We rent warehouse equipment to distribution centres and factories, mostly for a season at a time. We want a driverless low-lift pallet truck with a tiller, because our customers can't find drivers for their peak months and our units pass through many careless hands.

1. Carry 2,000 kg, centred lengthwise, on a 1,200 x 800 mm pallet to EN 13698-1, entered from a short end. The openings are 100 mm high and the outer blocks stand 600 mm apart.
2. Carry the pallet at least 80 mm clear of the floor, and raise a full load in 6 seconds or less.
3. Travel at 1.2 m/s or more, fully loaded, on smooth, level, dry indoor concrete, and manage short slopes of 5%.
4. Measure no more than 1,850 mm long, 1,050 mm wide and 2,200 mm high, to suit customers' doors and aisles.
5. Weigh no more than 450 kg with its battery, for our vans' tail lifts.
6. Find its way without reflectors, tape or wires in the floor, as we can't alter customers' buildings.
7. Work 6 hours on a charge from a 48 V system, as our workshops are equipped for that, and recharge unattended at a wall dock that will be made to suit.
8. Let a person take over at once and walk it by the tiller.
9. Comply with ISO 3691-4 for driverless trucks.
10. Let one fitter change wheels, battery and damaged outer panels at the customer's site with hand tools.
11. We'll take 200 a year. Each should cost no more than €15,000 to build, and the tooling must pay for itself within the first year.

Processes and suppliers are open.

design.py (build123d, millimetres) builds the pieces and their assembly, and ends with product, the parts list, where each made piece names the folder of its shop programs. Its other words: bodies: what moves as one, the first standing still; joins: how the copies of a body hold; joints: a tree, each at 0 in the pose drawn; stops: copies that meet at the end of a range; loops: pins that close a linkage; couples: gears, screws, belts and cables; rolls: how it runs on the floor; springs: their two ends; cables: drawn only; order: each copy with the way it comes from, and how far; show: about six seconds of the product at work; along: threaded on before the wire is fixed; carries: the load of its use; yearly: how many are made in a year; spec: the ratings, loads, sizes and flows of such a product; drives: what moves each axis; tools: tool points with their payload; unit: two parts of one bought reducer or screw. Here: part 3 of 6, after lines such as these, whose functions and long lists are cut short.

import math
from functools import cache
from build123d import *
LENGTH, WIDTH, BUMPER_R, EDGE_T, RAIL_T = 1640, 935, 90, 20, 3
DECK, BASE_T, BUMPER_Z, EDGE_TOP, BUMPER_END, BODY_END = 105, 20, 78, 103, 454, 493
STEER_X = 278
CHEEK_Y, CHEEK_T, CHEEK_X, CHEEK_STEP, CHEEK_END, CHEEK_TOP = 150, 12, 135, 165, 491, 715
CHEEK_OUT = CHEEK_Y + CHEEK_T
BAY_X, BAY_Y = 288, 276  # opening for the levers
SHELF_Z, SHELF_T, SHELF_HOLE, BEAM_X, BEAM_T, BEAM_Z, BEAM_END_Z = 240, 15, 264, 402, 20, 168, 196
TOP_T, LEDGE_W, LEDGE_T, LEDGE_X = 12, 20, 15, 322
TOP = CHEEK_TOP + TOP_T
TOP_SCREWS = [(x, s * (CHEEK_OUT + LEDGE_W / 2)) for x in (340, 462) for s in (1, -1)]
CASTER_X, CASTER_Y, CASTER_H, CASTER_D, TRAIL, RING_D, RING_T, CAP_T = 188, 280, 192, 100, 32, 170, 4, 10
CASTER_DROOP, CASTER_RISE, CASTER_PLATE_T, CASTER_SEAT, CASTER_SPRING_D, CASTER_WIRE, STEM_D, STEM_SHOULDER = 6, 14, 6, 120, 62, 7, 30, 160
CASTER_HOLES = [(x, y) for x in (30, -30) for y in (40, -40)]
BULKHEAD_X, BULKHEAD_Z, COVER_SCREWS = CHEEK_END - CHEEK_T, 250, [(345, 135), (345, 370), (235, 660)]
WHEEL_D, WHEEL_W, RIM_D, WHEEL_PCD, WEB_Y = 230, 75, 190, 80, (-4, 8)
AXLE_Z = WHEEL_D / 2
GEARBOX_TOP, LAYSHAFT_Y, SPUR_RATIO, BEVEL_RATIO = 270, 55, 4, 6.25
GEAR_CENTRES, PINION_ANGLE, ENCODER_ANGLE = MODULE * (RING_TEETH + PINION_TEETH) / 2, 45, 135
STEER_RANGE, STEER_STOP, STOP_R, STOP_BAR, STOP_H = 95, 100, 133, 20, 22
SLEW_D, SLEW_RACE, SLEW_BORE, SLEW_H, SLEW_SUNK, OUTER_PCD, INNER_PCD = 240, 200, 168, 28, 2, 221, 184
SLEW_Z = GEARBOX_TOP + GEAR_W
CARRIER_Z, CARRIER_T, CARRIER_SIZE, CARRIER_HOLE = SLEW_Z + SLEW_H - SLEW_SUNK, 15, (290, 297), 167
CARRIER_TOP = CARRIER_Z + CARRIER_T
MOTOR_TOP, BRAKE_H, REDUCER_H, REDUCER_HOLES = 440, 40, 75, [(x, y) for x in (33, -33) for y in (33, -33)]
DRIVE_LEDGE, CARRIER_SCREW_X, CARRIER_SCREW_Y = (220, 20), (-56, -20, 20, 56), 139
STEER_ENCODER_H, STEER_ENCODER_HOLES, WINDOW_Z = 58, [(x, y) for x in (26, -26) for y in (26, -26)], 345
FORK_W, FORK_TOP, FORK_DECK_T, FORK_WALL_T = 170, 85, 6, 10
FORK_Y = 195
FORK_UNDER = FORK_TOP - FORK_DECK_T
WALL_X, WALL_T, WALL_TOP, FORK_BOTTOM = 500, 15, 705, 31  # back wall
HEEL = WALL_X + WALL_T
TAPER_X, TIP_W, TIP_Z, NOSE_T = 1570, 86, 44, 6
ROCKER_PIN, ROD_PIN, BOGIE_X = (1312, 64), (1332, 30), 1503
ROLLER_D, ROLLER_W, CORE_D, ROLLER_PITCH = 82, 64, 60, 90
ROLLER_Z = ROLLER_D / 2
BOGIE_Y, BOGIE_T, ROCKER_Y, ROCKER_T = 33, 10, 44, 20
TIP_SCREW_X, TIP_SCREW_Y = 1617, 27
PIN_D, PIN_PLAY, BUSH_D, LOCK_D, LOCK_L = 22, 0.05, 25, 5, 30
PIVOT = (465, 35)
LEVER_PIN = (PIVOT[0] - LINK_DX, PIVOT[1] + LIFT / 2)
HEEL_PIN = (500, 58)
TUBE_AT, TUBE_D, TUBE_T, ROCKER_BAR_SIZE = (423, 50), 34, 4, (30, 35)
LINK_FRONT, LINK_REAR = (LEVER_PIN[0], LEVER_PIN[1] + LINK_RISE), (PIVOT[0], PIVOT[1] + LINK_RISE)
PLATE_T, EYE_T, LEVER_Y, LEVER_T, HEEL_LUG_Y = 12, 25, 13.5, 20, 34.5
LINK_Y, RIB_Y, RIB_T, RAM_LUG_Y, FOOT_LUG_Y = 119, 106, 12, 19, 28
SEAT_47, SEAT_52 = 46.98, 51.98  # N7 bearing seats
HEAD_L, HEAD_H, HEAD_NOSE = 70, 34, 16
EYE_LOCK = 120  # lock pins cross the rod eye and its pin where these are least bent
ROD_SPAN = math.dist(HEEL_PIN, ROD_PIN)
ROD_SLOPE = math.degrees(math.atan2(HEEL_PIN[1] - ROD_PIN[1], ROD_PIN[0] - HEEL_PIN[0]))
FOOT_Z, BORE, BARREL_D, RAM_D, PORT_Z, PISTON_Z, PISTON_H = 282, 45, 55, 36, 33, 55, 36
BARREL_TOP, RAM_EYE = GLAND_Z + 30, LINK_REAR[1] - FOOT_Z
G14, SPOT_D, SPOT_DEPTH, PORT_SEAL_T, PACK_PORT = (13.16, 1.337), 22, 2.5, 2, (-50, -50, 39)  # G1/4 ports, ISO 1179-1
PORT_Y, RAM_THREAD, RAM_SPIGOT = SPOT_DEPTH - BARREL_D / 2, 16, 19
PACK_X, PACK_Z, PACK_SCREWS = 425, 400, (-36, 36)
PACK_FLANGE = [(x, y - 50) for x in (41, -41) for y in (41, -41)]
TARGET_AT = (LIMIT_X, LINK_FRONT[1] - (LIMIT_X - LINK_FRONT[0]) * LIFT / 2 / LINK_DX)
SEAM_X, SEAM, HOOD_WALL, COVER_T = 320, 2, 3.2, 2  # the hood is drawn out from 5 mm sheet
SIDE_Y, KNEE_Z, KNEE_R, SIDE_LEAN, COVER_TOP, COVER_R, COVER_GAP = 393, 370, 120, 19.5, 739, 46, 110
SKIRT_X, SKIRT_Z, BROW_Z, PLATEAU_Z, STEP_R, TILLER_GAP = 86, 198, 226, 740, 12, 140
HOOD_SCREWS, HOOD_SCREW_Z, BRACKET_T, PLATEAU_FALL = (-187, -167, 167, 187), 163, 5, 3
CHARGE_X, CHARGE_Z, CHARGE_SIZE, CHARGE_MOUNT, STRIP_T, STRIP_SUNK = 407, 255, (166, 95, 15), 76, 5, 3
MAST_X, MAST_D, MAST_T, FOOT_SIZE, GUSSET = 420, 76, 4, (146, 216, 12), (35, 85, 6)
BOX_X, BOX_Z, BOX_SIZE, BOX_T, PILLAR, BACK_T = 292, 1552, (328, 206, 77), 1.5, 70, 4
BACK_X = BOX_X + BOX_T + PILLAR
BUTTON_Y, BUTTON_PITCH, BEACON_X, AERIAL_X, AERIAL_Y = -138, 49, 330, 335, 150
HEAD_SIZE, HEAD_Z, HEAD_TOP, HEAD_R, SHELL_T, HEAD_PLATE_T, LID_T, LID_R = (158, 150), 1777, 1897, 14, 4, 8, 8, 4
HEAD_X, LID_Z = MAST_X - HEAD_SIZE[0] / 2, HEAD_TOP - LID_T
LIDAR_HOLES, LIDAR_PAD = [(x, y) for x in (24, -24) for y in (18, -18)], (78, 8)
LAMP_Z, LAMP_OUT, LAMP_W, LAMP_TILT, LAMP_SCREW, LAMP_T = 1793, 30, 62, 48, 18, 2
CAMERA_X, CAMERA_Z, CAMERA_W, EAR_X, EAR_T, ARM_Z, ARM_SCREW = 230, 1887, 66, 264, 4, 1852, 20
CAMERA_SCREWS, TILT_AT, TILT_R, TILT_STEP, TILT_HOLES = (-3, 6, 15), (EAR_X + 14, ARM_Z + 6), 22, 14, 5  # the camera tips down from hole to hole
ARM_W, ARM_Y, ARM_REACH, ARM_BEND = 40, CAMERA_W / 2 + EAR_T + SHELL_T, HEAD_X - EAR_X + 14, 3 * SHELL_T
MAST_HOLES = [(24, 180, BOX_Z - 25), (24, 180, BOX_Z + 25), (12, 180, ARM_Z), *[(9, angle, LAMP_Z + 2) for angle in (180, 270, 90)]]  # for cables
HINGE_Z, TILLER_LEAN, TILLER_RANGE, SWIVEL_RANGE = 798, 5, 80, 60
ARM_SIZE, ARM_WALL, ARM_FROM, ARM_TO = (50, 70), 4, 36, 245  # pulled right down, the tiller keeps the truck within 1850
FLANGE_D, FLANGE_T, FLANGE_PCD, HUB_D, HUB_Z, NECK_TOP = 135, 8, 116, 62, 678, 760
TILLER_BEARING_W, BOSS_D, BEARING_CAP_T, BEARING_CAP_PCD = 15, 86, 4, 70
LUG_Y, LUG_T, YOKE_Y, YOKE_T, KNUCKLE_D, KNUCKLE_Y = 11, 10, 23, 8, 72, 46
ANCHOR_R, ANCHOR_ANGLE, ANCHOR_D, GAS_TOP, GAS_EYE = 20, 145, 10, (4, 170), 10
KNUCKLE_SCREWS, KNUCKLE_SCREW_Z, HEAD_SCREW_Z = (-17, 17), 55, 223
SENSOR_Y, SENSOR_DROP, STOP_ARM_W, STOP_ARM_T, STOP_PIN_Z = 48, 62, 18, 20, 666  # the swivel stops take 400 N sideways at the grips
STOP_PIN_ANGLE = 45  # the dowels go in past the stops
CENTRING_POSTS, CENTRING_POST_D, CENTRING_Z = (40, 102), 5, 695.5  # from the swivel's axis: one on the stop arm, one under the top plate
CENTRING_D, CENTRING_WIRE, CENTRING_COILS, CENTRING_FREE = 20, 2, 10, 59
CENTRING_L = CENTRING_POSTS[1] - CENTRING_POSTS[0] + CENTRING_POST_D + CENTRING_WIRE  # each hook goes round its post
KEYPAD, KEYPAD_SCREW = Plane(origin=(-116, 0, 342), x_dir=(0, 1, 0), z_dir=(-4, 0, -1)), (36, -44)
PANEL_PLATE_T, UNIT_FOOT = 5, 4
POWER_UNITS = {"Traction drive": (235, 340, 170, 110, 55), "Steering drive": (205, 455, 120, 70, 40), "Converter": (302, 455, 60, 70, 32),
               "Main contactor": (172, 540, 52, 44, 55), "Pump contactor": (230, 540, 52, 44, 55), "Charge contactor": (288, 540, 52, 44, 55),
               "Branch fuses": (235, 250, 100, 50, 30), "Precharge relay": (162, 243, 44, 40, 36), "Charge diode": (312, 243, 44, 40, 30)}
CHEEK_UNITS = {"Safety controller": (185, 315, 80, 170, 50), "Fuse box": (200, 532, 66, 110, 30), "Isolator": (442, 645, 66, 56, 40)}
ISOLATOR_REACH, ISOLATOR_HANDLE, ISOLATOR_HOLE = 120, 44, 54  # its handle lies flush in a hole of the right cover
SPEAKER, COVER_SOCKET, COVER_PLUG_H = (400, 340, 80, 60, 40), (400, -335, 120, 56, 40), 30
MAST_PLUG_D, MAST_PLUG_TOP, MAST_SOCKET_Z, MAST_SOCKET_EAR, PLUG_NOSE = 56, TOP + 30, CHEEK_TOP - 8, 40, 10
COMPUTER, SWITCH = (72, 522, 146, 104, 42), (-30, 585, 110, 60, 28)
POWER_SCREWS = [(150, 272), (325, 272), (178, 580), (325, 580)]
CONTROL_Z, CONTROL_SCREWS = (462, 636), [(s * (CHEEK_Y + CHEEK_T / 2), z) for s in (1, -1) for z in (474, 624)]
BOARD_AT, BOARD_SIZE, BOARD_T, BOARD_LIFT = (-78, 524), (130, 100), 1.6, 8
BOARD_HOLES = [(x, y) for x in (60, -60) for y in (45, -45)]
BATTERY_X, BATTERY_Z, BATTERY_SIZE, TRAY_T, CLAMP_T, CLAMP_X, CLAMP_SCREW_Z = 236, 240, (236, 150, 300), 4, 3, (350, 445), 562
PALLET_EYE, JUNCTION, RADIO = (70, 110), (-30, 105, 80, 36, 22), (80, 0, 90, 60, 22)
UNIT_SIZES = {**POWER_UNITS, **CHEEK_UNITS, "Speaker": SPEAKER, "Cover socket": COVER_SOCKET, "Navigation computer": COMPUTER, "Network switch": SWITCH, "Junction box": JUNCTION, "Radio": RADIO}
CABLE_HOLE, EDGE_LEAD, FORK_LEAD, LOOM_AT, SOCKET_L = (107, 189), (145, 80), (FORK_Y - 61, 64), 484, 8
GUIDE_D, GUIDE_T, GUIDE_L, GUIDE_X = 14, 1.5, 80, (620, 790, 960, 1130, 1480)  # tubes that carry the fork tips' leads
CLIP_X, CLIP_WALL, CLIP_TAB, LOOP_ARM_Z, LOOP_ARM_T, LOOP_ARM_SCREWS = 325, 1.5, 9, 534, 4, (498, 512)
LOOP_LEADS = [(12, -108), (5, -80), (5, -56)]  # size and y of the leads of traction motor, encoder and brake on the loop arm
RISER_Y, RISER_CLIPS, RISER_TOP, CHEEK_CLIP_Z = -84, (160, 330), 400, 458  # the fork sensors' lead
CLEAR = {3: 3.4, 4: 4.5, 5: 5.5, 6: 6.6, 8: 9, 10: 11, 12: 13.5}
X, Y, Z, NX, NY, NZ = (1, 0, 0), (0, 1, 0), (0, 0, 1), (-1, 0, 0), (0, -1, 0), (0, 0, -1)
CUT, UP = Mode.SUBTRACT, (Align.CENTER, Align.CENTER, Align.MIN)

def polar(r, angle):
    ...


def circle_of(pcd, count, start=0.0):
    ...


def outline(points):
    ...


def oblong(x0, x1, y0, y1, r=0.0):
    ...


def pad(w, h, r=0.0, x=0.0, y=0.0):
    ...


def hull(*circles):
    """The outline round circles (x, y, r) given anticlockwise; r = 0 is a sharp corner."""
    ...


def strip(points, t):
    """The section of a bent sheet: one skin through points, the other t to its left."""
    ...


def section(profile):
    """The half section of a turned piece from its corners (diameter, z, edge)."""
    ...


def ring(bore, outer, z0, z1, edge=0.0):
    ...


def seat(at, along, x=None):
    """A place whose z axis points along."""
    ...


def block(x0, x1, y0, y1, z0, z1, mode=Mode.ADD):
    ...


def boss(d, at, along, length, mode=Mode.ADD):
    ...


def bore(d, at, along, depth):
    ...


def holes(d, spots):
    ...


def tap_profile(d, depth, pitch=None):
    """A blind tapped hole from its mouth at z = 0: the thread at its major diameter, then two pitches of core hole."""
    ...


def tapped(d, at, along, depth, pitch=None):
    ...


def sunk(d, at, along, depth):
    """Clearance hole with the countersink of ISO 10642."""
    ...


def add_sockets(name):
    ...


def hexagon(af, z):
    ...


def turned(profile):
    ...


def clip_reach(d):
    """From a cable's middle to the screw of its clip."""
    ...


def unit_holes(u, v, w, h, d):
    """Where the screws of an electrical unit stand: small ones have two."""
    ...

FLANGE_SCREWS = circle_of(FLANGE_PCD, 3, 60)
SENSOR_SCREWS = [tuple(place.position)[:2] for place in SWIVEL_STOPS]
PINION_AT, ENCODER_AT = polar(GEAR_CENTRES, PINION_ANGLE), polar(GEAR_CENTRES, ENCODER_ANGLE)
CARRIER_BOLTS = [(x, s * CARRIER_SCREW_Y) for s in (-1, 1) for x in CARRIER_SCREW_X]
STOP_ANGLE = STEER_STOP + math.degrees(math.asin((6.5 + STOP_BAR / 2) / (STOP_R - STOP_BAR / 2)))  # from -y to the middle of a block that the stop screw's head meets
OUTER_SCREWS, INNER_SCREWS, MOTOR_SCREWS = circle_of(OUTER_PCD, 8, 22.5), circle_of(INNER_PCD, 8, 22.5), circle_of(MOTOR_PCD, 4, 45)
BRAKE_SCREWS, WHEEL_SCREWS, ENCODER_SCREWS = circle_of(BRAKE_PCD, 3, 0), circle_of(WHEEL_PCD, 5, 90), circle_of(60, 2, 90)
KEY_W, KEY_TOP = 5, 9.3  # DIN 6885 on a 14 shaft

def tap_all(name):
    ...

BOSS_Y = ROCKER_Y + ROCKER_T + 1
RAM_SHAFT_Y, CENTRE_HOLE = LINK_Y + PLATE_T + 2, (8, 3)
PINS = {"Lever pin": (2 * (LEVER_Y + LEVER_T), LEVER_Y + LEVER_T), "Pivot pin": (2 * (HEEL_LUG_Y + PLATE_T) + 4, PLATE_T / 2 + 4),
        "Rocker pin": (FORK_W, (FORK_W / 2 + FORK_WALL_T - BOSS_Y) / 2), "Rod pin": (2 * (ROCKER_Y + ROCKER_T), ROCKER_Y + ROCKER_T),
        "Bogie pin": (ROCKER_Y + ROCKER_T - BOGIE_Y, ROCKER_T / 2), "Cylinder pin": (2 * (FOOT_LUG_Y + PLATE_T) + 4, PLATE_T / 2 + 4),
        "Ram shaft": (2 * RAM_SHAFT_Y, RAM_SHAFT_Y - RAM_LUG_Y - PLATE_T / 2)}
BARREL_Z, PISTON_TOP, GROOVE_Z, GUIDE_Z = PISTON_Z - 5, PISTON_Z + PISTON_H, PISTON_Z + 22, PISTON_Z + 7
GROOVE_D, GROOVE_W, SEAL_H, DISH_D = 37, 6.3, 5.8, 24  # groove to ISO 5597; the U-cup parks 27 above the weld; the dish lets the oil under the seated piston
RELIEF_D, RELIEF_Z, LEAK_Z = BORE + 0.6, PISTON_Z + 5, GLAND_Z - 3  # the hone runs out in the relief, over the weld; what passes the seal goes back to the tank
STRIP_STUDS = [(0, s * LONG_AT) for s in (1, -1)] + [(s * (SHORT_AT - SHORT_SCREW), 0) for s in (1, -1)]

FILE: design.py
def lamp_section(z, inset=0.0):
    w, h = LAMP_W / 2 - inset, 22 - inset
    return Pos(0, 0, z) * outline([(h, -w + 13, 9), (h, w - 13, 9), (6, w, 5), (-6, w, 5), (-h, w - 13, 9), (-h, -w + 13, 9), (-6, -w, 5), (6, -w, 5)])


@cache
def make_boundary_lamp():
    with BuildPart() as p:
        extrude(lamp_section(-11), 52)
        extrude(lamp_section(41, 2.5), -2, mode=CUT)
        tap_all("Boundary lamp")
    return p.part


@cache
def make_lamp_lens():
    with BuildPart() as p:
        extrude(lamp_section(39, 2.5), 2.5)
    return p.part


@cache
def make_camera_bracket():
    """z = 0 lies on the head's front; x is up."""
    y, pivot = ARM_Y, Vector(TILT_AT[1] - ARM_Z, -ARM_Y, HEAD_X - TILT_AT[0])
    with BuildPart() as p:
        extrude(Plane.YZ * strip([(-y, ARM_REACH), (-y, 0, ARM_BEND), (y, 0, ARM_BEND), (y, ARM_REACH)], SHELL_T), ARM_W / 2, both=True)
        holes(CLEAR[4], [(0, s * ARM_SCREW) for s in (1, -1)])
        holes(12, [(0, 0)])
        for out, drop in [(0, 0), *[polar(TILT_R, k * TILT_STEP) for k in range(TILT_HOLES)]]:
            bore(CLEAR[3], pivot + Vector(-drop, 0, out), Y, 2 * y)
    return p.part


@cache
def make_camera_cradle():
    y, low, top = CAMERA_W / 2 + EAR_T, ARM_Z - 17, CAMERA_Z + 21
    with BuildPart() as p:
        extrude(Plane.YZ.offset(EAR_X - 14) * strip([(-y, top), (-y, low, 2 * EAR_T), (y, low, 2 * EAR_T), (y, top)], EAR_T), 34)
        fillet(p.edges().filter_by(Axis.Y).group_by(Axis.Z)[-1], 4)
        for z in CAMERA_SCREWS:
            bore(CLEAR[3], (EAR_X, -y, CAMERA_Z + z), Y, 2 * y)
        for x in (TILT_AT[0], TILT_AT[0] - TILT_R):
            bore(3, (x, -y, TILT_AT[1]), Y, 2 * y)
    return p.part


@cache
def make_depth_camera():
    with BuildPart() as p:
        extrude(Plane.XZ * outline([(0, -16, 2), (50, -16, 2), (50, 22, 5), (12, 22, 30), (-8, 19), (-8, 17), (0, 17)]), CAMERA_W / 2, both=True)
        block(0, 1.5, -30, 30, -13, 14, CUT)
        tap_all("Depth camera")
    return p.part


@cache
def make_camera_window():
    with BuildPart() as p:
        block(0, 1.5, -30, 30, -13, 14)
    return p.part


# ================================================================ Tiller
FLANGE_TOP = TOP + FLANGE_T
BOSS_TOP, POST_FOOT = FLANGE_TOP + 12, CHEEK_TOP - SENSOR_DROP - 25
SEAT_TOP, BEARING_CAP_SCREWS = BOSS_TOP - BEARING_CAP_T, circle_of(BEARING_CAP_PCD, 4, 45)
TILLER_BEARINGS, SHOULDER_D = (HUB_Z, SEAT_TOP - TILLER_BEARING_W), 46
TILLER_FLANGE = [(SEAT_52, HUB_Z, -0.6), (HUB_D, HUB_Z, -1), (HUB_D, TOP), (FLANGE_D, TOP), (FLANGE_D, FLANGE_TOP, -0.5), (BOSS_D, FLANGE_TOP), (BOSS_D, SEAT_TOP, -0.5), (SEAT_52, SEAT_TOP, -0.6),
                 (SEAT_52, TILLER_BEARINGS[1]), (SHOULDER_D, TILLER_BEARINGS[1]), (SHOULDER_D, HUB_Z + TILLER_BEARING_W), (SEAT_52, HUB_Z + TILLER_BEARING_W)]
TILLER_POST = [(14, POST_FOOT, -0.5), (25, POST_FOOT, -1), (25, SEAT_TOP), (31, SEAT_TOP), (31, BOSS_TOP + 1), (48, BOSS_TOP + 1, -0.5), (48, NECK_TOP, -0.5), (14, NECK_TOP, -1)]
HINGE_BUSH = [(12.1, LUG_Y + LUG_T + 0.5, -0.4), (20, LUG_Y + LUG_T + 0.5, -0.4), (20, YOKE_Y), (16.04, YOKE_Y), (16.04, YOKE_Y + YOKE_T, -0.5), (12.1, YOKE_Y + YOKE_T, -0.4)]
HINGE_PIN = [*[(d, z - KNUCKLE_Y - 1) for d, z in tap_profile(6, 13)[::-1]], (12.04, -KNUCKLE_Y - 1, -0.6), (12.04, KNUCKLE_Y + 1, -0.6), *[(d, KNUCKLE_Y + 1 - z) for d, z in tap_profile(6, 13)]]
KNUCKLE_CAP = [(CLEAR[6], 0), (68, 0, -0.5), (68, 9, 4), (34, 9, -1), (34, 6), (13.44, 6), (CLEAR[6], 6 - (13.44 - CLEAR[6]) / 2)]
ANCHOR_PIN = ring(0, ANCHOR_D + 0.04, 1 - YOKE_Y - YOKE_T, YOKE_Y + YOKE_T - 1, 0.8)  # also the tiller's end stop: 8 kN under 400 N on the grips
ANCHOR = polar(ANCHOR_R, 90 + ANCHOR_ANGLE)  # x and z from the hinge
STOP_PIN_WAY = Vector(*polar(1, 90 + STOP_PIN_ANGLE), 0)
TILLER = Pos(STEER_X, 0, HINGE_Z) * Rot(0, -TILLER_LEAN, 0)
ANCHOR_AT, GAS_AT = Vector(STEER_X + ANCHOR[0], 0, HINGE_Z + ANCHOR[1]), (TILLER * Pos(GAS_TOP[0], 0, GAS_TOP[1])).position
GAS_L = (GAS_AT - ANCHOR_AT).length


@cache
def make_tiller_flange():
    with BuildPart() as p:
        revolve(section(TILLER_FLANGE), Axis.Z)
        for x, y in FLANGE_SCREWS:
            sunk(6, (x, y, FLANGE_TOP), NZ, FLANGE_T)
        for x, y in BEARING_CAP_SCREWS:
            tapped(4, (x, y, SEAT_TOP), NZ, 8)
    return p.part


@cache
def make_bearing_cap():
    with BuildPart() as p:
        revolve(section(ring(SHOULDER_D, BOSS_D, 0, BEARING_CAP_T)), Axis.Z)
        for x, y in BEARING_CAP_SCREWS:
            sunk(4, (x, y, BEARING_CAP_T), NZ, BEARING_CAP_T)
    return p.part


@cache
def make_tiller_post():
    with BuildPart() as p:
        revolve(section(TILLER_POST), Axis.Z)
        bore(10, Vector(0, 0, STOP_PIN_Z) - STOP_PIN_WAY * 15, STOP_PIN_WAY, 30)
    return p.part


@cache
def make_stop_arm():
    """Two dowels, one from each side, fix it to the post and leave the post's bore to the cable."""
    with BuildPart() as p:
        with BuildSketch() as plan:
            Circle(24)
            add(oblong(0, SENSOR_Y + STOP_BAR / 2, -STOP_ARM_W / 2, STOP_ARM_W / 2, 3))
            fillet(plan.vertices().filter_by_position(Axis.X, 10, 24), 6)
        extrude(amount=STOP_ARM_T)
        holes(25.3, [(0, 0)])
        bore(9.98, Vector(0, 0, STOP_ARM_T / 2) - STOP_PIN_WAY * 30, STOP_PIN_WAY, 60)
        tapped(4, (CENTRING_POSTS[0], 0, STOP_ARM_T), NZ, 9)
    return p.part


@cache
def make_spring_post():
    return turned([(0, -7), (4, -7, -0.4), (4, 0), (8, 0), (8, 3), (CENTRING_POST_D, 3), (CENTRING_POST_D, 30), (8, 30), (8, 32), (0, 32)])


@cache
def make_centring_spring():
    with BuildPart() as p:
        revolve(section(ring(CENTRING_D - 2 * CENTRING_WIRE, CENTRING_D, 0, CENTRING_L)), Axis.Z)
        with Locations((0, 0, 0), (0, 0, CENTRING_L)):
            Box(CENTRING_POST_D + 4, CENTRING_D, 2 * (CENTRING_POST_D + CENTRING_WIRE), mode=CUT)
    return p.part


@cache
def make_swivel_stop():
    """Hangs under the top plate, and carries the angle sensor on its lower end."""
    with BuildPart() as p:
        Box(STOP_BAR, STOP_BAR, SENSOR_DROP, align=UP)
        tapped(4, (0, 0, 0), Z, 9)
    return p.part


@cache
def make_tiller_lug():
    with BuildPart() as p:
        extrude(hull((0, 0, 28.5), (-11.5, NECK_TOP - HINGE_Z, 0), (11.5, NECK_TOP - HINGE_Z, 0)), LUG_T)
        holes(12, [(0, 0)])
        holes(ANCHOR_D, [ANCHOR])
    return p.part


@cache
def make_yoke_plate():
    """The notch takes the anchor pin, and its two round seats end the tiller's swing."""
    play = 0.3
    short = math.degrees(play / ANCHOR_R)
    first = 90 + ANCHOR_ANGLE - TILLER_LEAN - short
    last = first - TILLER_RANGE + 2 * short
    with BuildPart() as p:
        with BuildSketch():
            Circle(28)
            add(outline([(0, 0), polar(45, last), polar(45, first)]), mode=CUT)
            Circle(ANCHOR_R - ANCHOR_D / 2 - play)
            with Locations(polar(ANCHOR_R, first), polar(ANCHOR_R, last)):
                Circle(ANCHOR_D / 2 + play, mode=CUT)
            add(oblong(-16.5, 16.5, 18, 85, 3))
        extrude(amount=YOKE_T)
        holes(16, [(0, 0)])
    return p.part


@cache
def make_tiller_arm():
    with BuildPart() as p:
        extrude(Pos(0, 0, ARM_FROM) * pad(*ARM_SIZE, 2 * ARM_WALL), ARM_TO - ARM_FROM)
        extrude(Pos(0, 0, ARM_FROM) * pad(ARM_SIZE[0] - 2 * ARM_WALL, ARM_SIZE[1] - 2 * ARM_WALL, ARM_WALL), ARM_TO - ARM_FROM, mode=CUT)
        bore(7.98, (GAS_TOP[0], -40, GAS_TOP[1]), Y, 80)
        for y in KNUCKLE_SCREWS:
            bore(4, (-30, y, KNUCKLE_SCREW_Z), X, 60)
            bore(8, (30, y, HEAD_SCREW_Z), NX, 15)  # for the collar of a DIN 929 weld nut
    return p.part


@cache
def make_hinge_bush():
    return turned(HINGE_BUSH)


@cache
def make_hinge_pin():
    return turned(HINGE_PIN)


@cache
def make_anchor_pin():
    return turned(ANCHOR_PIN)


@cache
def make_arm_nut():
    with BuildPart() as p:
        extrude(hexagon(11, 0), 5)
        boss(7.9, (0, 0, 0), NZ, 0.75)
        holes(6, [(0, 0)])
    return p.part


@cache
def make_knuckle_cap():
    return turned(KNUCKLE_CAP)


def knuckle_cover(s):
    """s = -1: the front half."""
    r, w, d = KNUCKLE_D / 2, ARM_SIZE[1], ARM_SIZE[0]
    with BuildPart() as p:
        with BuildSketch() as waist:
            with BuildLine():
                Polyline((r, KNUCKLE_Y - 10), (r, KNUCKLE_Y), (0, KNUCKLE_Y), (0, -KNUCKLE_Y), (r, -KNUCKLE_Y), (r, 10 - KNUCKLE_Y))
                ThreePointArc((r, 10 - KNUCKLE_Y), (r - 2.5, 0), (r, KNUCKLE_Y - 10))
            make_face()
        revolve(axis=Axis.Y)
        loft([Pos(0, 0, z) * pad(d + a, w + b, c) for z, a, b, c in [(10, 13, 19, 12), (34, 9, 13, 11), (56, 7, 7, 9.5), (78, 3.4, 3.4, 7.7)]])
        bore(61, (0, -KNUCKLE_Y, 0), Y, 2 * KNUCKLE_Y)
        extrude(pad(d, w + 1, 2 * ARM_WALL), 90, mode=CUT)
        extrude(Plane.XZ * outline([(0, 0), polar(50, 90 + 50), polar(70, 225), polar(70, 280), polar(50, 90 + 221)]), LUG_Y + LUG_T + 1, both=True, mode=CUT)
        block(0.3 * s, -s * 60, -60, 60, -60, 100, CUT)
        for y in KNUCKLE_SCREWS:
            bore(CLEAR[4], (s * 40, y, KNUCKLE_SCREW_Z), (-s, 0, 0), 20)
            bore(8.5, (s * 40, y, KNUCKLE_SCREW_Z), (-s, 0, 0), 40 - d / 2 - 2)
    return p.part


@cache
def make_knuckle_front():
    return knuckle_cover(-1)


@cache
def make_knuckle_back():
    return knuckle_cover(1)


@cache
def make_gas_spring_tube():
    with BuildPart() as p:
        boss(19, (0, 0, GAS_L - 100), Z, 92)
        boss(10, (0, 0, GAS_L - 8), Z, 4)
        boss(14, (0, -GAS_EYE / 2, GAS_L), Y, GAS_EYE)
        bore(8.1, (0, -GAS_EYE, GAS_L), Y, 2 * GAS_EYE)
        bore(8.1, (0, 0, GAS_L - 100), Z, 85)
    return p.part


@cache
def make_gas_spring_rod():
    with BuildPart() as p:
        boss(8, (0, 0, 0), Z, GAS_L - 60)
        boss(ANCHOR_D + 7, (0, -GAS_EYE / 2, 0), Y, GAS_EYE)
        bore(ANCHOR_D + 0.15, (0, -GAS_EYE, 0), Y, 2 * GAS_EYE)
    return p.part


@cache
def make_angle_sensor():
    z = CHEEK_TOP - SENSOR_DROP
    with BuildPart() as p:
        revolve(section(ring(34.1, 60, z - 15, z - 1, 1)), Axis.Z)
        for x, y in SENSOR_SCREWS:
            extrude(Pos(0, 0, z - 3) * hull((x, y, 6), (x / 2, y / 2, 6)), 3)
            bore(CLEAR[4], (x, y, z), NZ, 3)
    return p.part


@cache
def make_angle_sensor_hub():
    with BuildPart() as p:
        revolve(section(ring(25, 34, 0, 22)), Axis.Z)
        tap_all("Angle sensor hub")
    return p.part


# ---- Tiller head, bought; drawn from a point on the arm's axis, HEAD_DROP below the hinge. Rows: x, z, depth, width, lean
HEAD_DROP = 45
HEAD_ROWS = [(-21, 246, 62, 84, 5), (-21, 266, 76, 92, 8), (-30, 307, 82, 96, 17), (-54, 360, 78, 96, 29), (-88, 412, 72, 94, 40), (-121, 456, 72, 92, 50)]
HEAD_COVER_ROWS = [(x + polar(depth / 2 - 12, lean)[0], z + polar(depth / 2 - 12, lean)[1], 40, width - 12, lean) for x, z, depth, width, lean in HEAD_ROWS[2:]]
GRIP = [(-110, 30, 440), (-110, 96, 433), (-98, 184, 380), (-25, 162, 295), (-8, 30, 272)]
GRIP_D, ARM_PLAY = 32, (1.2, 1.6)  # the socket takes box section to EN 10219 with its coat, and bears on the screws' side
# The cheeks that the grips spring from: y, and the outline there
HEAD_CHEEK = [(40, [(-102, 390, 6), (-58, 338, 80), (-46, 250, 6), (8, 250, 6), (-6, 340, 90), (-74, 412, 6)]),
              (64, [(-82, 380, 6), (-42, 334, 80), (-28, 252, 6), (10, 252, 6), (-14, 338, 90), (-70, 396, 6)])]


def head_row(x, z, depth, width, lean, r=18):
    return Pos(x, 0, z) * Rot(0, -lean, 0) * pad(depth, width, min(r, depth / 2 - 1))


@cache
def head_body():
    with BuildPart() as p:
        loft([head_row(*row) for row in HEAD_ROWS])
        for s in (1, -1):
            loft([Plane.XZ.offset(s * y) * outline(corners) for y, corners in HEAD_CHEEK])
    return p.part


@cache
def grip(s):
    with BuildPart() as p:
        with BuildLine() as line:
            FilletPolyline(*[(x, s * y, z) for x, y, z in GRIP], radius=26)
        with BuildSketch(Plane(line.wire() @ 0, z_dir=line.wire() % 0)):
            Circle(GRIP_D / 2)
        sweep(path=line.wire())
        a, b = (Vector(x, s * y, z) for x, y, z in GRIP[2:4])
        add(seat((a + b) / 2, b - a) * Solid.revolve(section(ring(GRIP_D - 2, GRIP_D + 2, 0, 1.5)), 360, Axis.Z), mode=CUT)
    return p.part


@cache
def make_tiller_head():
    body, grips, arm = head_body(), [grip(1), grip(-1)], Rot(0, -TILLER_LEAN, 0)
    with BuildPart() as p:
        add(body)
        add(grips)
        socket = lambda z, more: arm * Pos(-ARM_PLAY[0] / 2, 0, z) * pad(ARM_SIZE[0] + ARM_PLAY[0] + more, ARM_SIZE[1] + ARM_PLAY[1] + more, 2 * ARM_WALL - 1 + more / 2)
        loft([socket(HEAD_ROWS[0][1] - 6, 5), socket(HEAD_ROWS[0][1] + 4, 0), socket(ARM_TO + HEAD_DROP, 0)], ruled=True, mode=CUT)
        for y in KNUCKLE_SCREWS:
            at, way = (arm * Pos(60, y, HEAD_SCREW_Z + HEAD_DROP)).position, (arm * Pos(NX)).position
            bore(CLEAR[6], at, way, 36)
            bore(11, at, way, 60 - ARM_SIZE[0] / 2 - 6)
    return p.part


@cache
def make_belly_button():
    x, z, _, _, lean = HEAD_ROWS[-1]
    out = lambda k: (x - k * math.sin(math.radians(lean)), z + k * math.cos(math.radians(lean)))
    with BuildPart() as p:
        loft([head_row(*out(k), depth, width, lean, r) for k, depth, width, r in [(0, 90, 100, 8), (12, 88, 100, 9), (23, 78, 98, 11), (31, 56, 92, 13)]])
    return p.part


@cache
def make_keypad_cover():
    body = head_body()
    with BuildPart() as p:
        extrude(Plane.XZ * outline([(-131, 402, 6), (-101, 282, 10), (-50, 274, 6), (-58, 336, 70), (-108, 402, 6)]), 51, both=True)
        fillet([e for f in p.faces().filter_by(Axis.Y) for e in f.edges()], 5)
        add(body, mode=CUT)
        extrude(KEYPAD * pad(58, 50, 3, 5, -2), -0.5, mode=CUT)
        for v in (-14, 8):
            extrude(KEYPAD * pad(34, 15, 1.5, 0, v), -1.5, mode=CUT)
        boss(4, KEYPAD.from_local_coords((26, 10, -1)), KEYPAD.z_dir, 2)  # lamp
        boss(26, KEYPAD.from_local_coords((0, 42, -2)), KEYPAD.z_dir, 7)
        extrude(KEYPAD * Pos(0, 42, 5) * pad(6, 20, 2), 9)
        tap_all("Keypad cover")
    return p.part


@cache
def make_head_cover():
    """The pale cover on the head's back, from the belly button down."""
    body = head_body()
    with BuildPart() as p:
        loft([head_row(*row) for row in HEAD_COVER_ROWS])
        add(body, mode=CUT)
    return p.part


def throttle(s):
    tube = grip(s)
    with BuildPart() as p:
        extrude(Plane.XZ.offset(-s * 53) * outline([(-122, 411, 4), (-135, 444, 8), (-110, 467, 20), (-68, 456, 4), (-92, 424, 15)]), -s * 32)
        add(tube, mode=CUT)
    return p.part


@cache
def make_left_throttle():
    return throttle(-1)


@cache
def make_right_throttle():
    return throttle(1)


# ================================================================ Electrics
@cache
def make_power_plate():
    with BuildPart() as p:
        extrude(outline([(140, 220, 5), (335, 220, 5), (335, 590, 5), (CHEEK_STEP, 590, 5), (140, 565, 5)]), PANEL_PLATE_T)
        holes(CLEAR[5], POWER_SCREWS)
        holes(4, [spot for u in POWER_UNITS.values() for spot in unit_holes(*u)])
    return p.part


@cache
def make_control_plate():
    with BuildPart() as p:
        extrude(oblong(0.5 - CHEEK_OUT, CHEEK_OUT - 0.5, *CONTROL_Z, 5), PANEL_PLATE_T)
        extrude(oblong(35, 125, 592, 622, 12), PANEL_PLATE_T, mode=CUT)
        extrude(oblong(-138, -92, 592, 622, 12), PANEL_PLATE_T, mode=CUT)
        holes(CLEAR[4], CONTROL_SCREWS)
        holes(4, unit_holes(*COMPUTER) + unit_holes(*SWITCH))
        holes(3, [(BOARD_AT[0] + x, BOARD_AT[1] + y) for x, y in BOARD_HOLES])
    return p.part


@cache
def make_io_board():
    with BuildPart() as p:
        extrude(pad(*BOARD_SIZE), BOARD_T)
        holes(3.2, BOARD_HOLES)
    return p.part


@cache
def make_unit(name, look="box"):
    """A bought electrical unit on its flange, with its keyed sockets."""
    w, h, d = UNIT_SIZES[name][2:]
    with BuildPart() as p:
        extrude(pad(w, h, 3), UNIT_FOOT)
        if look == "can":
            revolve(section([(0, 0), (w - 22, 0), (w - 22, d, 3), (0, d)]), Axis.Z)
        else:
            extrude(pad(w - 22, h, 2), d)
        if look == "fins":
            for k in range(int((w - 34) // 10)):
                block(-w / 2 + 19 + 10 * k, -w / 2 + 24 + 10 * k, 22 - h / 2, h / 2 - 22, d - 7, d, CUT)
        if look == "socket":
            extrude(Pos(0, 0, d) * pad(w - 34, h - 12, 2), -PLUG_NOSE, mode=CUT)
        if look == "switch":
            boss(10, (0, 0, d), Z, ISOLATOR_REACH - d)
            boss(ISOLATOR_HANDLE, (0, 0, ISOLATOR_REACH), Z, 3)
            extrude(Pos(0, 0, ISOLATOR_REACH) * pad(ISOLATOR_HANDLE - 4, 8, 3), 13)
        holes(CLEAR[4], unit_holes(0, 0, w, h, d))
        add_sockets(name)
    return p.part


@cache
def make_cover_plug():
    w, h = COVER_SOCKET[2] - 26, COVER_SOCKET[3] - 4
    with BuildPart() as p:
        extrude(pad(w, h, 4), COVER_PLUG_H)
        extrude(pad(w - 8.2, h - 8.2, 2), -PLUG_NOSE)
        add_sockets("Cover plug")
    return p.part


@cache
def make_mast_socket():
    with BuildPart() as p:
        revolve(section([(0, MAST_SOCKET_Z), (MAST_PLUG_D, MAST_SOCKET_Z, -1), (MAST_PLUG_D, TOP), (MAST_PLUG_D - 8, TOP, -0.5), (MAST_PLUG_D - 8, TOP - PLUG_NOSE), (0, TOP - PLUG_NOSE)]), Axis.Z)
        flange = hull((0, -MAST_SOCKET_EAR, 7), (0, 0, MAST_PLUG_D / 2 + 5), (0, MAST_SOCKET_EAR, 7), (0, 0, MAST_PLUG_D / 2 + 5))
        extrude(Pos(0, 0, CHEEK_TOP) * flange, -UNIT_FOOT)
        holes(CLEAR[4], [(0, s * MAST_SOCKET_EAR, CHEEK_TOP) for s in (1, -1)])
    return p.part


@cache
def make_mast_plug():
    return turned([(0, TOP - PLUG_NOSE), (MAST_PLUG_D - 8.2, TOP - PLUG_NOSE, -1), (MAST_PLUG_D - 8.2, TOP), (MAST_PLUG_D, TOP), (MAST_PLUG_D, MAST_PLUG_TOP, 3), (0, MAST_PLUG_TOP)])


@cache
def make_loop_arm():
    """Holds the fixed ends of the drive unit's three cable loops."""
    with BuildPart() as p:
        line = [(LOOP_LEADS[-1][1] + 8, LOOP_ARM_Z), (-CHEEK_Y, LOOP_ARM_Z, 2 * LOOP_ARM_T), (-CHEEK_Y, LOOP_ARM_SCREWS[0] - 10)]
        extrude(Plane.YZ * strip(line, LOOP_ARM_T), 15, both=True)
        for d, y in LOOP_LEADS:
            bore(4, (0, y - clip_reach(d), LOOP_ARM_Z), NZ, LOOP_ARM_T)
        for z in LOOP_ARM_SCREWS:
            bore(CLEAR[5], (0, -CHEEK_Y, z), Y, LOOP_ARM_T)
    return p.part

@cache
def make_clip(d):
    """The cable runs along x; the tab lies toward -y."""
    with BuildPart() as p:
        boss(d + 2 * CLIP_WALL, (-6, 0, d / 2 + CLIP_WALL), X, 12)
        block(-6, 6, -clip_reach(d) - 5, 0, 0, 2)
        bore(d, (-6, 0, d / 2 + CLIP_WALL), X, 12)
        holes(CLEAR[4], [(0, -clip_reach(d))])
    return p.part


@cache
def make_battery():
    w, d, h = BATTERY_SIZE
    with BuildPart() as p:
        extrude(oblong(0, w, 0, d, 8), h)
        chamfer(p.faces().sort_by(Axis.Z)[0].edges(), 6)
        chamfer(p.faces().sort_by(Axis.Z)[-1].edges(), 3)
        block(w / 2 - 50, w / 2 + 50, d - 20, d, h - 70, h - 40, CUT)  # grip
        add_sockets("Battery")
    return p.part


@cache
def make_barrel_sensor(d, length):
    return turned([(0, -length), (d - 3, -length), (d - 3, 8 - length), (d, 8 - length), (d, 0, -0.8), (0, 0)])


@cache
def make_fork_tip_sensor():
    with BuildPart() as p:
        extrude(oblong(-11, 7, -34, 34, 3), -26)
        boss(12, (7, 0, -14), X, 13)
        tap_all("Fork tip sensor")
    return p.part


# ================================================================ Standard parts
CAP_HEADS = {3: (5.5, 2.5), 4: (7, 3), 5: (8.5, 4), 6: (10, 5), 8: (13, 6), 10: (16, 8)}
HEX_HEADS = {8: (13, 5.3), 12: (18, 7.5)}
BUTTON_HEADS = {3: (5.7, 1.65, 2), 4: (7.6, 2.2, 2.5), 5: (9.5, 2.75, 3), 6: (10.5, 3.3, 4)}


@cache
def make_screw(kind, d, length):
    tip = [(0, -length), (d, -length, -min(0.12 * d, 0.6))]
    with BuildPart() as p:
        if kind == "ISO4762":
            revolve(section([*tip, (d, 0), (CAP_HEADS[d][0], 0), (CAP_HEADS[d][0], d, -0.06 * d), (0, d)]), Axis.Z)
            extrude(hexagon(CAP_HEADS[d][1], d), -0.55 * d, mode=CUT)
        elif kind == "ISO7380":
            across, high, key = BUTTON_HEADS[d]
            revolve(section([*tip, (d, 0), (across, 0), (across, 0.4 * high, 0.2 * high), (0.45 * across, high), (0, high)]), Axis.Z)
            extrude(hexagon(key, high), -0.6 * high, mode=CUT)
        elif kind == "ISO10642":
            revolve(section([*tip, (d, -0.62 * d), (2.24 * d, 0), (0, 0)]), Axis.Z)
            extrude(hexagon(0.6 * d, 0), -0.44 * d, mode=CUT)
        elif kind == "ISO4026":
            revolve(section([*tip, (d, 0), (0, 0)]), Axis.Z)
            extrude(hexagon(d / 2, 0), -0.65 * d, mode=CUT)
        else:
            revolve(section([*tip, (d, 0), (0, 0)]), Axis.Z)
            extrude(hexagon(HEX_HEADS[d][0], 0), HEX_HEADS[d][1])
    return p.part


@cache
def make_nut(d, af, high, collar=0.0):
    with BuildPart() as p:
        extrude(hexagon(af, 0), high)
        if collar:
            revolve(section([(0, high), (0.94 * af, high), (0.8 * af, high + collar), (0, high + collar)]), Axis.Z)
        holes(d, [(0, 0)])
    return p.part


@cache
def make_ring(bore_d, outer, high, edge=0.0):
    """Washers, bushes, seals, bearing rings and pins."""
    return turned(ring(bore_d, outer, 0, high, edge))


@cache
def make_spacer(d, outer, length, stud):
    """Male and female pillar; its stud points down."""
    return turned([(0, -stud), (d, -stud, -0.4), (d, 0), (outer, 0), (outer, length), (d, length), (d, length - min(10, length - 1.5)), (0, length - min(10, length - 1.5))])


@cache
def make_grommet(hole, wall, bore_d):
    rim = hole + 3
    return turned([(bore_d, -1.2), (rim, -1.2, 0.5), (rim, 0), (hole, 0), (hole, wall), (rim, wall), (rim, wall + 1.2, 0.5), (bore_d, wall + 1.2)])


@cache
def make_key():
    with BuildPart() as p:
        Box(KEY_W, KEY_W, 17.8)
    return p.part


# ================================================================ Where each copy stands; of a pair, the one at -y comes first
SIDES = (-1, 1)
FORKS = [s * FORK_Y for s in SIDES]
BOGIE, ROCKER_BAR, ROCKER_SWING, HALF_SWING = (BOGIE_X, ROLLER_Z), (1385, 48), 36.6, 16.8


def across(y, t):
    """For a plate drawn in x and z that lies from y to y + t."""
    return seat((0, y + t, 0), NY, X)


def pair(inner, t, middle=0):
    return [across(middle - inner - t, t), across(middle + inner, t)]


def in_forks(inner, t):
    return [place for c in FORKS for place in pair(inner, t, c)]


def upright(x):
    """For a plate drawn in y and z whose front is at x."""
    return seat((x, 0, 0), X, Y)


def wings(x, t):
    return [seat((x + t, 0, 0), NX, NY), upright(x)]


def on_y(at, y, way=1, x=X):
    return seat((at[0], y, at[1]), (0, way, 0), x)


def down(x, y, z):
    return seat((x, y, z), NZ, X)


def lock(at, y, along):
    return seat((at[0], y, at[1]), along) * Pos(0, 0, -LOCK_L / 2)


UNIT, MAST, HINGE, CYLINDER = Pos(STEER_X, 0, 0), Pos(MAST_X, 0, 0), Pos(STEER_X, 0, HINGE_Z), Pos(PIVOT[0], 0, FOOT_Z)
AXLE, STEERER, STEER_ENCODER = on_y((STEER_X, AXLE_Z), 0), UNIT * Pos(*PINION_AT, CARRIER_TOP), UNIT * Pos(*ENCODER_AT, CARRIER_TOP)
PINION_SHAFTS = [STEERER * Rot(0, 0, PINION_ANGLE), STEER_ENCODER * Rot(0, 0, ENCODER_ANGLE + 180)]  # turned into mesh
PINIONS = [place * Pos(0, 0, GEARBOX_TOP - 1 - CARRIER_TOP) for place in PINION_SHAFTS]
CASTERS = [Pos(CASTER_X, s * CASTER_Y, 0) for s in SIDES]
CASTER_AXLES = [c * on_y((TRAIL, CASTER_D / 2), 0) for c in CASTERS]
RODS = [Pos(HEEL_PIN[0], c, HEEL_PIN[1]) * Rot(0, ROD_SLOPE, 0) for c in FORKS]
ROLLERS = [on_y((BOGIE_X + k * ROLLER_PITCH / 2, ROLLER_Z), c) for c in FORKS for k in SIDES]
PACK, BATTERY = Pos(PACK_X, -CHEEK_OUT, PACK_Z), Pos(BATTERY_X, CHEEK_OUT, BATTERY_Z)
CENTRING = UNIT * seat(((sum(CENTRING_POSTS) - CENTRING_L) / 2, 0, CENTRING_Z), X, Y)
GAS = seat(ANCHOR_AT, GAS_AT - ANCHOR_AT, Vector(Y).cross(GAS_AT - ANCHOR_AT))
TILLER_END = Pos(*(TILLER * Pos(0, 0, -HEAD_DROP)).position)
BOX, BOX_TOP = seat((BOX_X, 0, BOX_Z), X, Y), BOX_Z + BOX_SIZE[1] / 2
BUTTONS = [BOX * down(BUTTON_Y, k * BUTTON_PITCH, 0) for k in (1, 0, -1)]
BEACON, AERIALS = Pos(BEACON_X, 0, BOX_TOP), [Pos(AERIAL_X, s * AERIAL_Y, BOX_TOP) for s in SIDES]
LIDAR, CAMERA_SEAT = MAST * Pos(0, 0, HEAD_TOP + LIDAR_PAD[1]), seat((HEAD_X, 0, ARM_Z), NX, Z)
LAMP_SEATS = [seat((HEAD_X, 0, LAMP_Z + 2), NX, Z), *[on_y((MAST_X, LAMP_Z + 2), s * HEAD_SIZE[1] / 2, s, Z) for s in SIDES]]
LAMPS = [place * Pos(-2, 0, LAMP_OUT) * Rot(0, -LAMP_TILT, 0) for place in LAMP_SEATS]
MAST_PORTS = [MAST * seat((*polar(MAST_D / 2, angle), z), (*polar(-1, angle), 0), Z) for _, angle, z in MAST_HOLES]
BOARD = seat((CHEEK_STEP - PANEL_PLATE_T - BOARD_LIFT, *BOARD_AT), NX, NY)
CHARGER, CONTACT_Z = on_y((CHARGE_X, CHARGE_Z), -SIDE_Y, -1), CHARGE_SIZE[2] - STRIP_SUNK
LUGS = [CHARGER * seat((x, y, -4.7), NZ, (-x, -y, 0)) for x, y in STRIP_STUDS]
LEAK_PORT = CYLINDER * seat((-BARREL_D / 2, 0, LEAK_Z), NX, NY)
PORTS, EYE_WAY = [CYLINDER * seat((0, PORT_Y, PORT_Z), NY, Z), PACK * seat(PACK_PORT, NX, Z)], (polar(1, EYE_LOCK)[0], 0, polar(1, EYE_LOCK)[1])
CLIPS = [*[Pos(CLIP_X, y, LOOP_ARM_Z) for _, y in LOOP_LEADS], on_y((CLIP_X, CHEEK_CLIP_Z), -CHEEK_Y), *[seat((WALL_X, RISER_Y, z), NX, NZ) for z in RISER_CLIPS]]
UNITS = {**{name: on_y(u, -CHEEK_OUT - PANEL_PLATE_T, -1) for name, u in POWER_UNITS.items()}, **{name: on_y(u, CHEEK_OUT, 1, NX) for name, u in CHEEK_UNITS.items()},
         "Speaker": Pos(*SPEAKER[:2], DECK), "Cover socket": Pos(*COVER_SOCKET[:2], DECK),
         "Navigation computer": seat((CHEEK_STEP - PANEL_PLATE_T, *COMPUTER[:2]), NX, NY), "Network switch": seat((CHEEK_STEP, *SWITCH[:2]), X, Y),
         "Junction box": seat((WALL_X, *JUNCTION[:2]), NX, NY), "Radio": seat((BACK_X, RADIO[0], BOX_Z + RADIO[1]), NX, NY)}


def unit_screws(*names):
    return [UNITS[n] * Pos(x, y, UNIT_FOOT) for n in names for x, y in unit_holes(0, 0, *UNIT_SIZES[n][2:])]


PLACES = {
    # Chassis
    "Base plate": [Pos(0, 0, DECK - BASE_T)],
    "Bumper rail": [Pos(0, 0, BUMPER_Z)],
    "Safety edge": [Pos(0, 0, BUMPER_Z)],
    "Left cheek": [across(-CHEEK_OUT, CHEEK_T)],
    "Right cheek": [across(CHEEK_Y, CHEEK_T)],
    "Drive shelf": [Pos(0, 0, SHELF_Z)],
    "Cross beam": [upright(BEAM_X)],
    "Cylinder lug": pair(FOOT_LUG_Y, PLATE_T),
    "Outrigger": wings(BAY_X - CHEEK_T, CHEEK_T),
    "Lever lug": [across(c - EYE_T / 2, EYE_T) for c in FORKS],
    "Caster ring": [c * Pos(0, 0, DECK) for c in CASTERS],
    "Caster cap": [c * Pos(0, 0, CASTER_H) for c in CASTERS],
    "Ledge": [Pos(0, s * (CHEEK_OUT + LEDGE_W / 2), CHEEK_TOP - LEDGE_T) for s in SIDES],
    "Drive ledge": [UNIT * Rot(0, 0, a) * Pos(0, CHEEK_Y, CARRIER_Z - DRIVE_LEDGE[1]) for a in (180, 0)],
    "Bulkhead": wings(BULKHEAD_X, CHEEK_T),
    "Front wall": [upright(CHEEK_X - CHEEK_T)],
    "Hood bracket": [Pos(0, s * sum(HOOD_SCREWS[2:]) / 2, 0) * upright(SKIRT_X + HOOD_WALL) for s in SIDES],
    "Battery tray": [Pos(BATTERY_X + BATTERY_SIZE[0] / 2, CHEEK_OUT, BATTERY_Z - TRAY_T)],
    "Top plate": [Pos(0, 0, CHEEK_TOP)],
    "Top plate screw": [Pos(x, y, TOP) for x, y in TOP_SCREWS],
    "Caster plate": CASTERS,
    "Caster stem": CASTERS,
    "Caster spring": [c * Pos(0, 0, CASTER_SEAT) for c in CASTERS],
    "Caster fork": CASTERS,
    "Caster wheel": CASTER_AXLES,
    "Caster sleeve": [a * Pos(0, 0, -22) for a in CASTER_AXLES],
    "Caster axle": [a * down(0, 0, -27) for a in CASTER_AXLES],
    "Caster nut": [a * Pos(0, 0, 27) for a in CASTER_AXLES],
    "Caster screw, thread lock": [c * down(x, y, CASTER_H - CASTER_PLATE_T) for c in CASTERS for x, y in CASTER_HOLES],
    # Drive and steering unit
    "Carrier": [UNIT * Pos(0, 0, CARRIER_Z)],
    "Ledge screw, thread lock": [UNIT * Pos(x, y, CARRIER_TOP) for x, y in CARRIER_BOLTS],
    "Steering stop": [UNIT * Rot(0, 0, s * STOP_ANGLE - 90) * Pos(STOP_R, 0, CARRIER_Z - STOP_H) for s in SIDES],
    "Slewing inner ring": [UNIT * Pos(0, 0, SLEW_Z)],
    "Slewing outer ring": [UNIT * Pos(0, 0, SLEW_Z)],
    "Carrier screw": [UNIT * Pos(x, y, CARRIER_TOP) for x, y in INNER_SCREWS],
    "Ring gear screw": [UNIT * Pos(x, y, SLEW_Z + 15) for x, y in OUTER_SCREWS],
    "Steering stop screw, thread lock": [UNIT * seat((0, -SLEW_D / 2, SLEW_Z + 12), NY)],
    "Ring gear": [UNIT * Pos(0, 0, GEARBOX_TOP) * Rot(0, 0, PINION_ANGLE)],
    "Gearbox case": [UNIT],
    "Gearbox pinion": [UNIT],
    "Layshaft": [UNIT * Pos(0, LAYSHAFT_Y, 0)],
    "Wheel shaft": [AXLE],
    "Wheel bearing": [AXLE * Pos(0, 0, z) for z in (28, 79)],
    "Wheel shaft seal": [AXLE * Pos(0, 0, 23)],
    "Wheel rim": [AXLE],
    "Drive tyre": [AXLE],
    "Wheel screw, thread lock": [AXLE * down(x, y, WEB_Y[0]) for x, y in WHEEL_SCREWS],
    "Traction motor housing": [UNIT],
    "Traction stator": [UNIT * Pos(0, 0, GEARBOX_TOP + 35)],
    "Traction rotor": [UNIT],
    "Motor bearing": [UNIT * Pos(0, 0, z) for z in (GEARBOX_TOP + 4, MOTOR_TOP - 18)],
    "Motor screw": [UNIT * Pos(x, y, GEARBOX_TOP + 10) for x, y in MOTOR_SCREWS],
    "Brake": [UNIT * Pos(0, 0, MOTOR_TOP)],
    "Brake disc": [UNIT * Pos(0, 0, MOTOR_TOP + 5.1)],
    "Brake screw": [UNIT * Pos(x, y, MOTOR_TOP + BRAKE_H) for x, y in BRAKE_SCREWS],
    "Traction encoder": [UNIT * Pos(0, 0, MOTOR_TOP + BRAKE_H)],
    "Encoder disc": [UNIT * Pos(0, 0, MOTOR_TOP + BRAKE_H + 9)],
    "Encoder screw": [UNIT * Pos(x, y, MOTOR_TOP + BRAKE_H + 4) for x, y in ENCODER_SCREWS],
    "Steering reducer case": [STEERER],
    "Steering reducer output": PINION_SHAFTS[:1],
    "Steering stator": [STEERER],
    "Steering rotor": [STEERER],
    "Reducer screw": [STEERER * Pos(x, y, 8) for x, y in REDUCER_HOLES],
    "Steering encoder": [STEER_ENCODER],
    "Steering encoder shaft": PINION_SHAFTS[1:],
    "Steering encoder screw": [STEER_ENCODER * Pos(x, y, 5) for x, y in STEER_ENCODER_HOLES],
    "Steering pinion": PINIONS,
    "Pinion key": [place * Pos(4 + KEY_W / 2, 0, 11) for place in PINIONS],
    "Pinion washer": [place * Pos(0, 0, -2) for place in PINIONS],
    "Pinion screw, thread lock": [place * down(0, 0, -2) for place in PINIONS],
    # Lift cylinder and power pack
    "Cylinder foot": [CYLINDER],
    "Cylinder barrel": [CYLINDER],
    "Cylinder gland": [CYLINDER],
    "Piston": [CYLINDER],
    "Ram": [CYLINDER],
    "Piston seal": [CYLINDER * Pos(0, 0, GROOVE_Z + (GROOVE_W - SEAL_H) / 2)],
    "Guide strip": [CYLINDER * Pos(0, 0, GUIDE_Z + 0.15)],
    "Wiper": [CYLINDER * Pos(0, 0, BARREL_TOP + 4)],
    "Foot bush": [CYLINDER * on_y((0, 0), s * 12, s) for s in SIDES],
    "Cylinder pin": [on_y((PIVOT[0], FOOT_Z), -FOOT_LUG_Y - PLATE_T - 4)],
    "Cylinder lock pin": [lock((PIVOT[0], FOOT_Z), -FOOT_LUG_Y - PLATE_T / 2, X)],
    "Port seal": PORTS,
    "Hose elbow": PORTS,
    "Leak-off elbow": [LEAK_PORT],
    "Pump manifold": [PACK],
    "Pump motor": [PACK],
    "Oil tank": [PACK],
    "Pump flange screw": [PACK * seat((x, y, z), way) for z, way in ((58, Z), (-8, NZ)) for x, y in PACK_FLANGE],
    "Pack screw": [PACK * seat((x, -100, 25), NY) for x in PACK_SCREWS],
    # Fork frame
    "Back wall": [upright(WALL_X)],
    "Rib": pair(RIB_Y, RIB_T),
    "Heel lug": in_forks(HEEL_LUG_Y, PLATE_T),
    "Heel gusset": in_forks(HEEL_LUG_Y, PLATE_T),
    "Ram lug": pair(RAM_LUG_Y, PLATE_T),
    "Fork deck": [Pos(0, c, FORK_UNDER) for c in FORKS],
    "Left fork wall": [Pos(0, c, 0) for c in FORKS],
    "Right fork wall": [Pos(0, c, 0) for c in FORKS],
    "Fork nose": [Pos(0, c, 0) * upright(LENGTH - NOSE_T) for c in FORKS],
    "Lead guide": [seat((x, s * (FORK_Y - FORK_W / 2 + FORK_WALL_T + GUIDE_D / 2), FORK_UNDER - GUIDE_D / 2), X) for s in SIDES for x in GUIDE_X],
    "Finger strip": [upright(WALL_X)],
    "Fork lead bush": [*[seat((WALL_X, s * FORK_LEAD[0], FORK_LEAD[1]), X) for s in SIDES], *[on_y((LOOM_AT, FORK_LEAD[1]), s * RIB_Y, s) for s in SIDES]],
    "Riser bush": [on_y((LOOM_AT, RISER_TOP), -RIB_Y, -1)],
    "Rocker boss": [on_y(ROCKER_PIN, c + s * BOSS_Y, s) for c in FORKS for s in SIDES],
    "Pivot pin": [on_y(PIVOT, s * (FORK_Y + HEEL_LUG_Y + PLATE_T + 4), -s, EYE_WAY) for s in SIDES],
    "Rocker pin": [on_y(ROCKER_PIN, s * (FORK_Y + FORK_W / 2), -s) for s in SIDES],
    "Ram shaft": [on_y(LINK_REAR, -RAM_SHAFT_Y)],
    "Pivot lock pin": [lock(PIVOT, s * (FORK_Y + HEEL_LUG_Y + PLATE_T / 2), EYE_WAY) for s in SIDES],
    "Boss lock pin": [lock(ROCKER_PIN, s * (FORK_Y + FORK_W / 2 - PINS["Rocker pin"][1]), X) for s in SIDES],
    "Ram lock pin": [lock(LINK_REAR, -RAM_LUG_Y - PLATE_T / 2, X)],
    "Fork tip sensor": [Pos(TIP_SCREW_X, c, FORK_UNDER) for c in FORKS],
    "Tip screw": [Pos(TIP_SCREW_X, c + s * TIP_SCREW_Y, FORK_TOP) for c in FORKS for s in SIDES],
    "Pallet sensor": [seat((HEEL, *PALLET_EYE), X)],
    "Pallet sensor nut": [seat((WALL_X, *PALLET_EYE), NX)],
    "Junction box": [UNITS["Junction box"]],
    "Junction screw": unit_screws("Junction box"),
    # Lever shaft, links, rods, rockers and rollers
    "Lever plate": in_forks(LEVER_Y, LEVER_T),
    "Lever tube": [on_y(TUBE_AT, 0)],
    "Lever bush": [place * Pos(*at) for place in in_forks(LEVER_Y, LEVER_T) for at in (LEVER_PIN, PIVOT, HEEL_PIN)],
    "Lever pin": [on_y(LEVER_PIN, c - LEVER_Y - LEVER_T, 1, Z) for c in FORKS] + [rod * on_y((0, 0), -LEVER_Y - LEVER_T, 1, EYE_WAY) for rod in RODS],
    "Lever lock pin": [lock(LEVER_PIN, c, Z) for c in FORKS],
    "Upper link": pair(LINK_Y, PLATE_T),
    "Link tube": [on_y(LINK_FRONT, 0)],
    "Link bush": [place * Pos(*at) for place in pair(LINK_Y, PLATE_T) for at in (LINK_FRONT, LINK_REAR)],
    "Lift target, thread lock": [on_y(TARGET_AT, LINK_Y + PLATE_T)],
    "Link shaft": [on_y(LINK_FRONT, 0.2 - CHEEK_OUT)],
    "Link spacer": [on_y(LINK_FRONT, s * (LINK_Y + PLATE_T + 0.5), s) for s in SIDES],
    "Link washer": [on_y(LINK_FRONT, s * CHEEK_OUT, s) for s in SIDES],
    "Link screw, thread lock": [on_y(LINK_FRONT, s * (CHEEK_OUT + 3), s) for s in SIDES],
    "Pull rod": [rod * seat((0, 0, 0), X, Z) for rod in RODS],
    "Rod head": [rod * Pos(ROD_SPAN, 0, 0) * across(0, 0) for rod in RODS],
    "Rod lock nut": [rod * seat((ROD_SPAN + HEAD_NOSE - HEAD_L, 0, 0), NX, Y) for rod in RODS],
    "Rod pin": [rod * on_y((ROD_SPAN, 0), -ROCKER_Y - ROCKER_T, 1, Z) for rod in RODS],
    "Rod lock pin": [rod * lock((x, 0), 0, way) for rod in RODS for x, way in ((0, EYE_WAY), (ROD_SPAN, Z))],
    "Rocker plate": in_forks(ROCKER_Y, ROCKER_T),
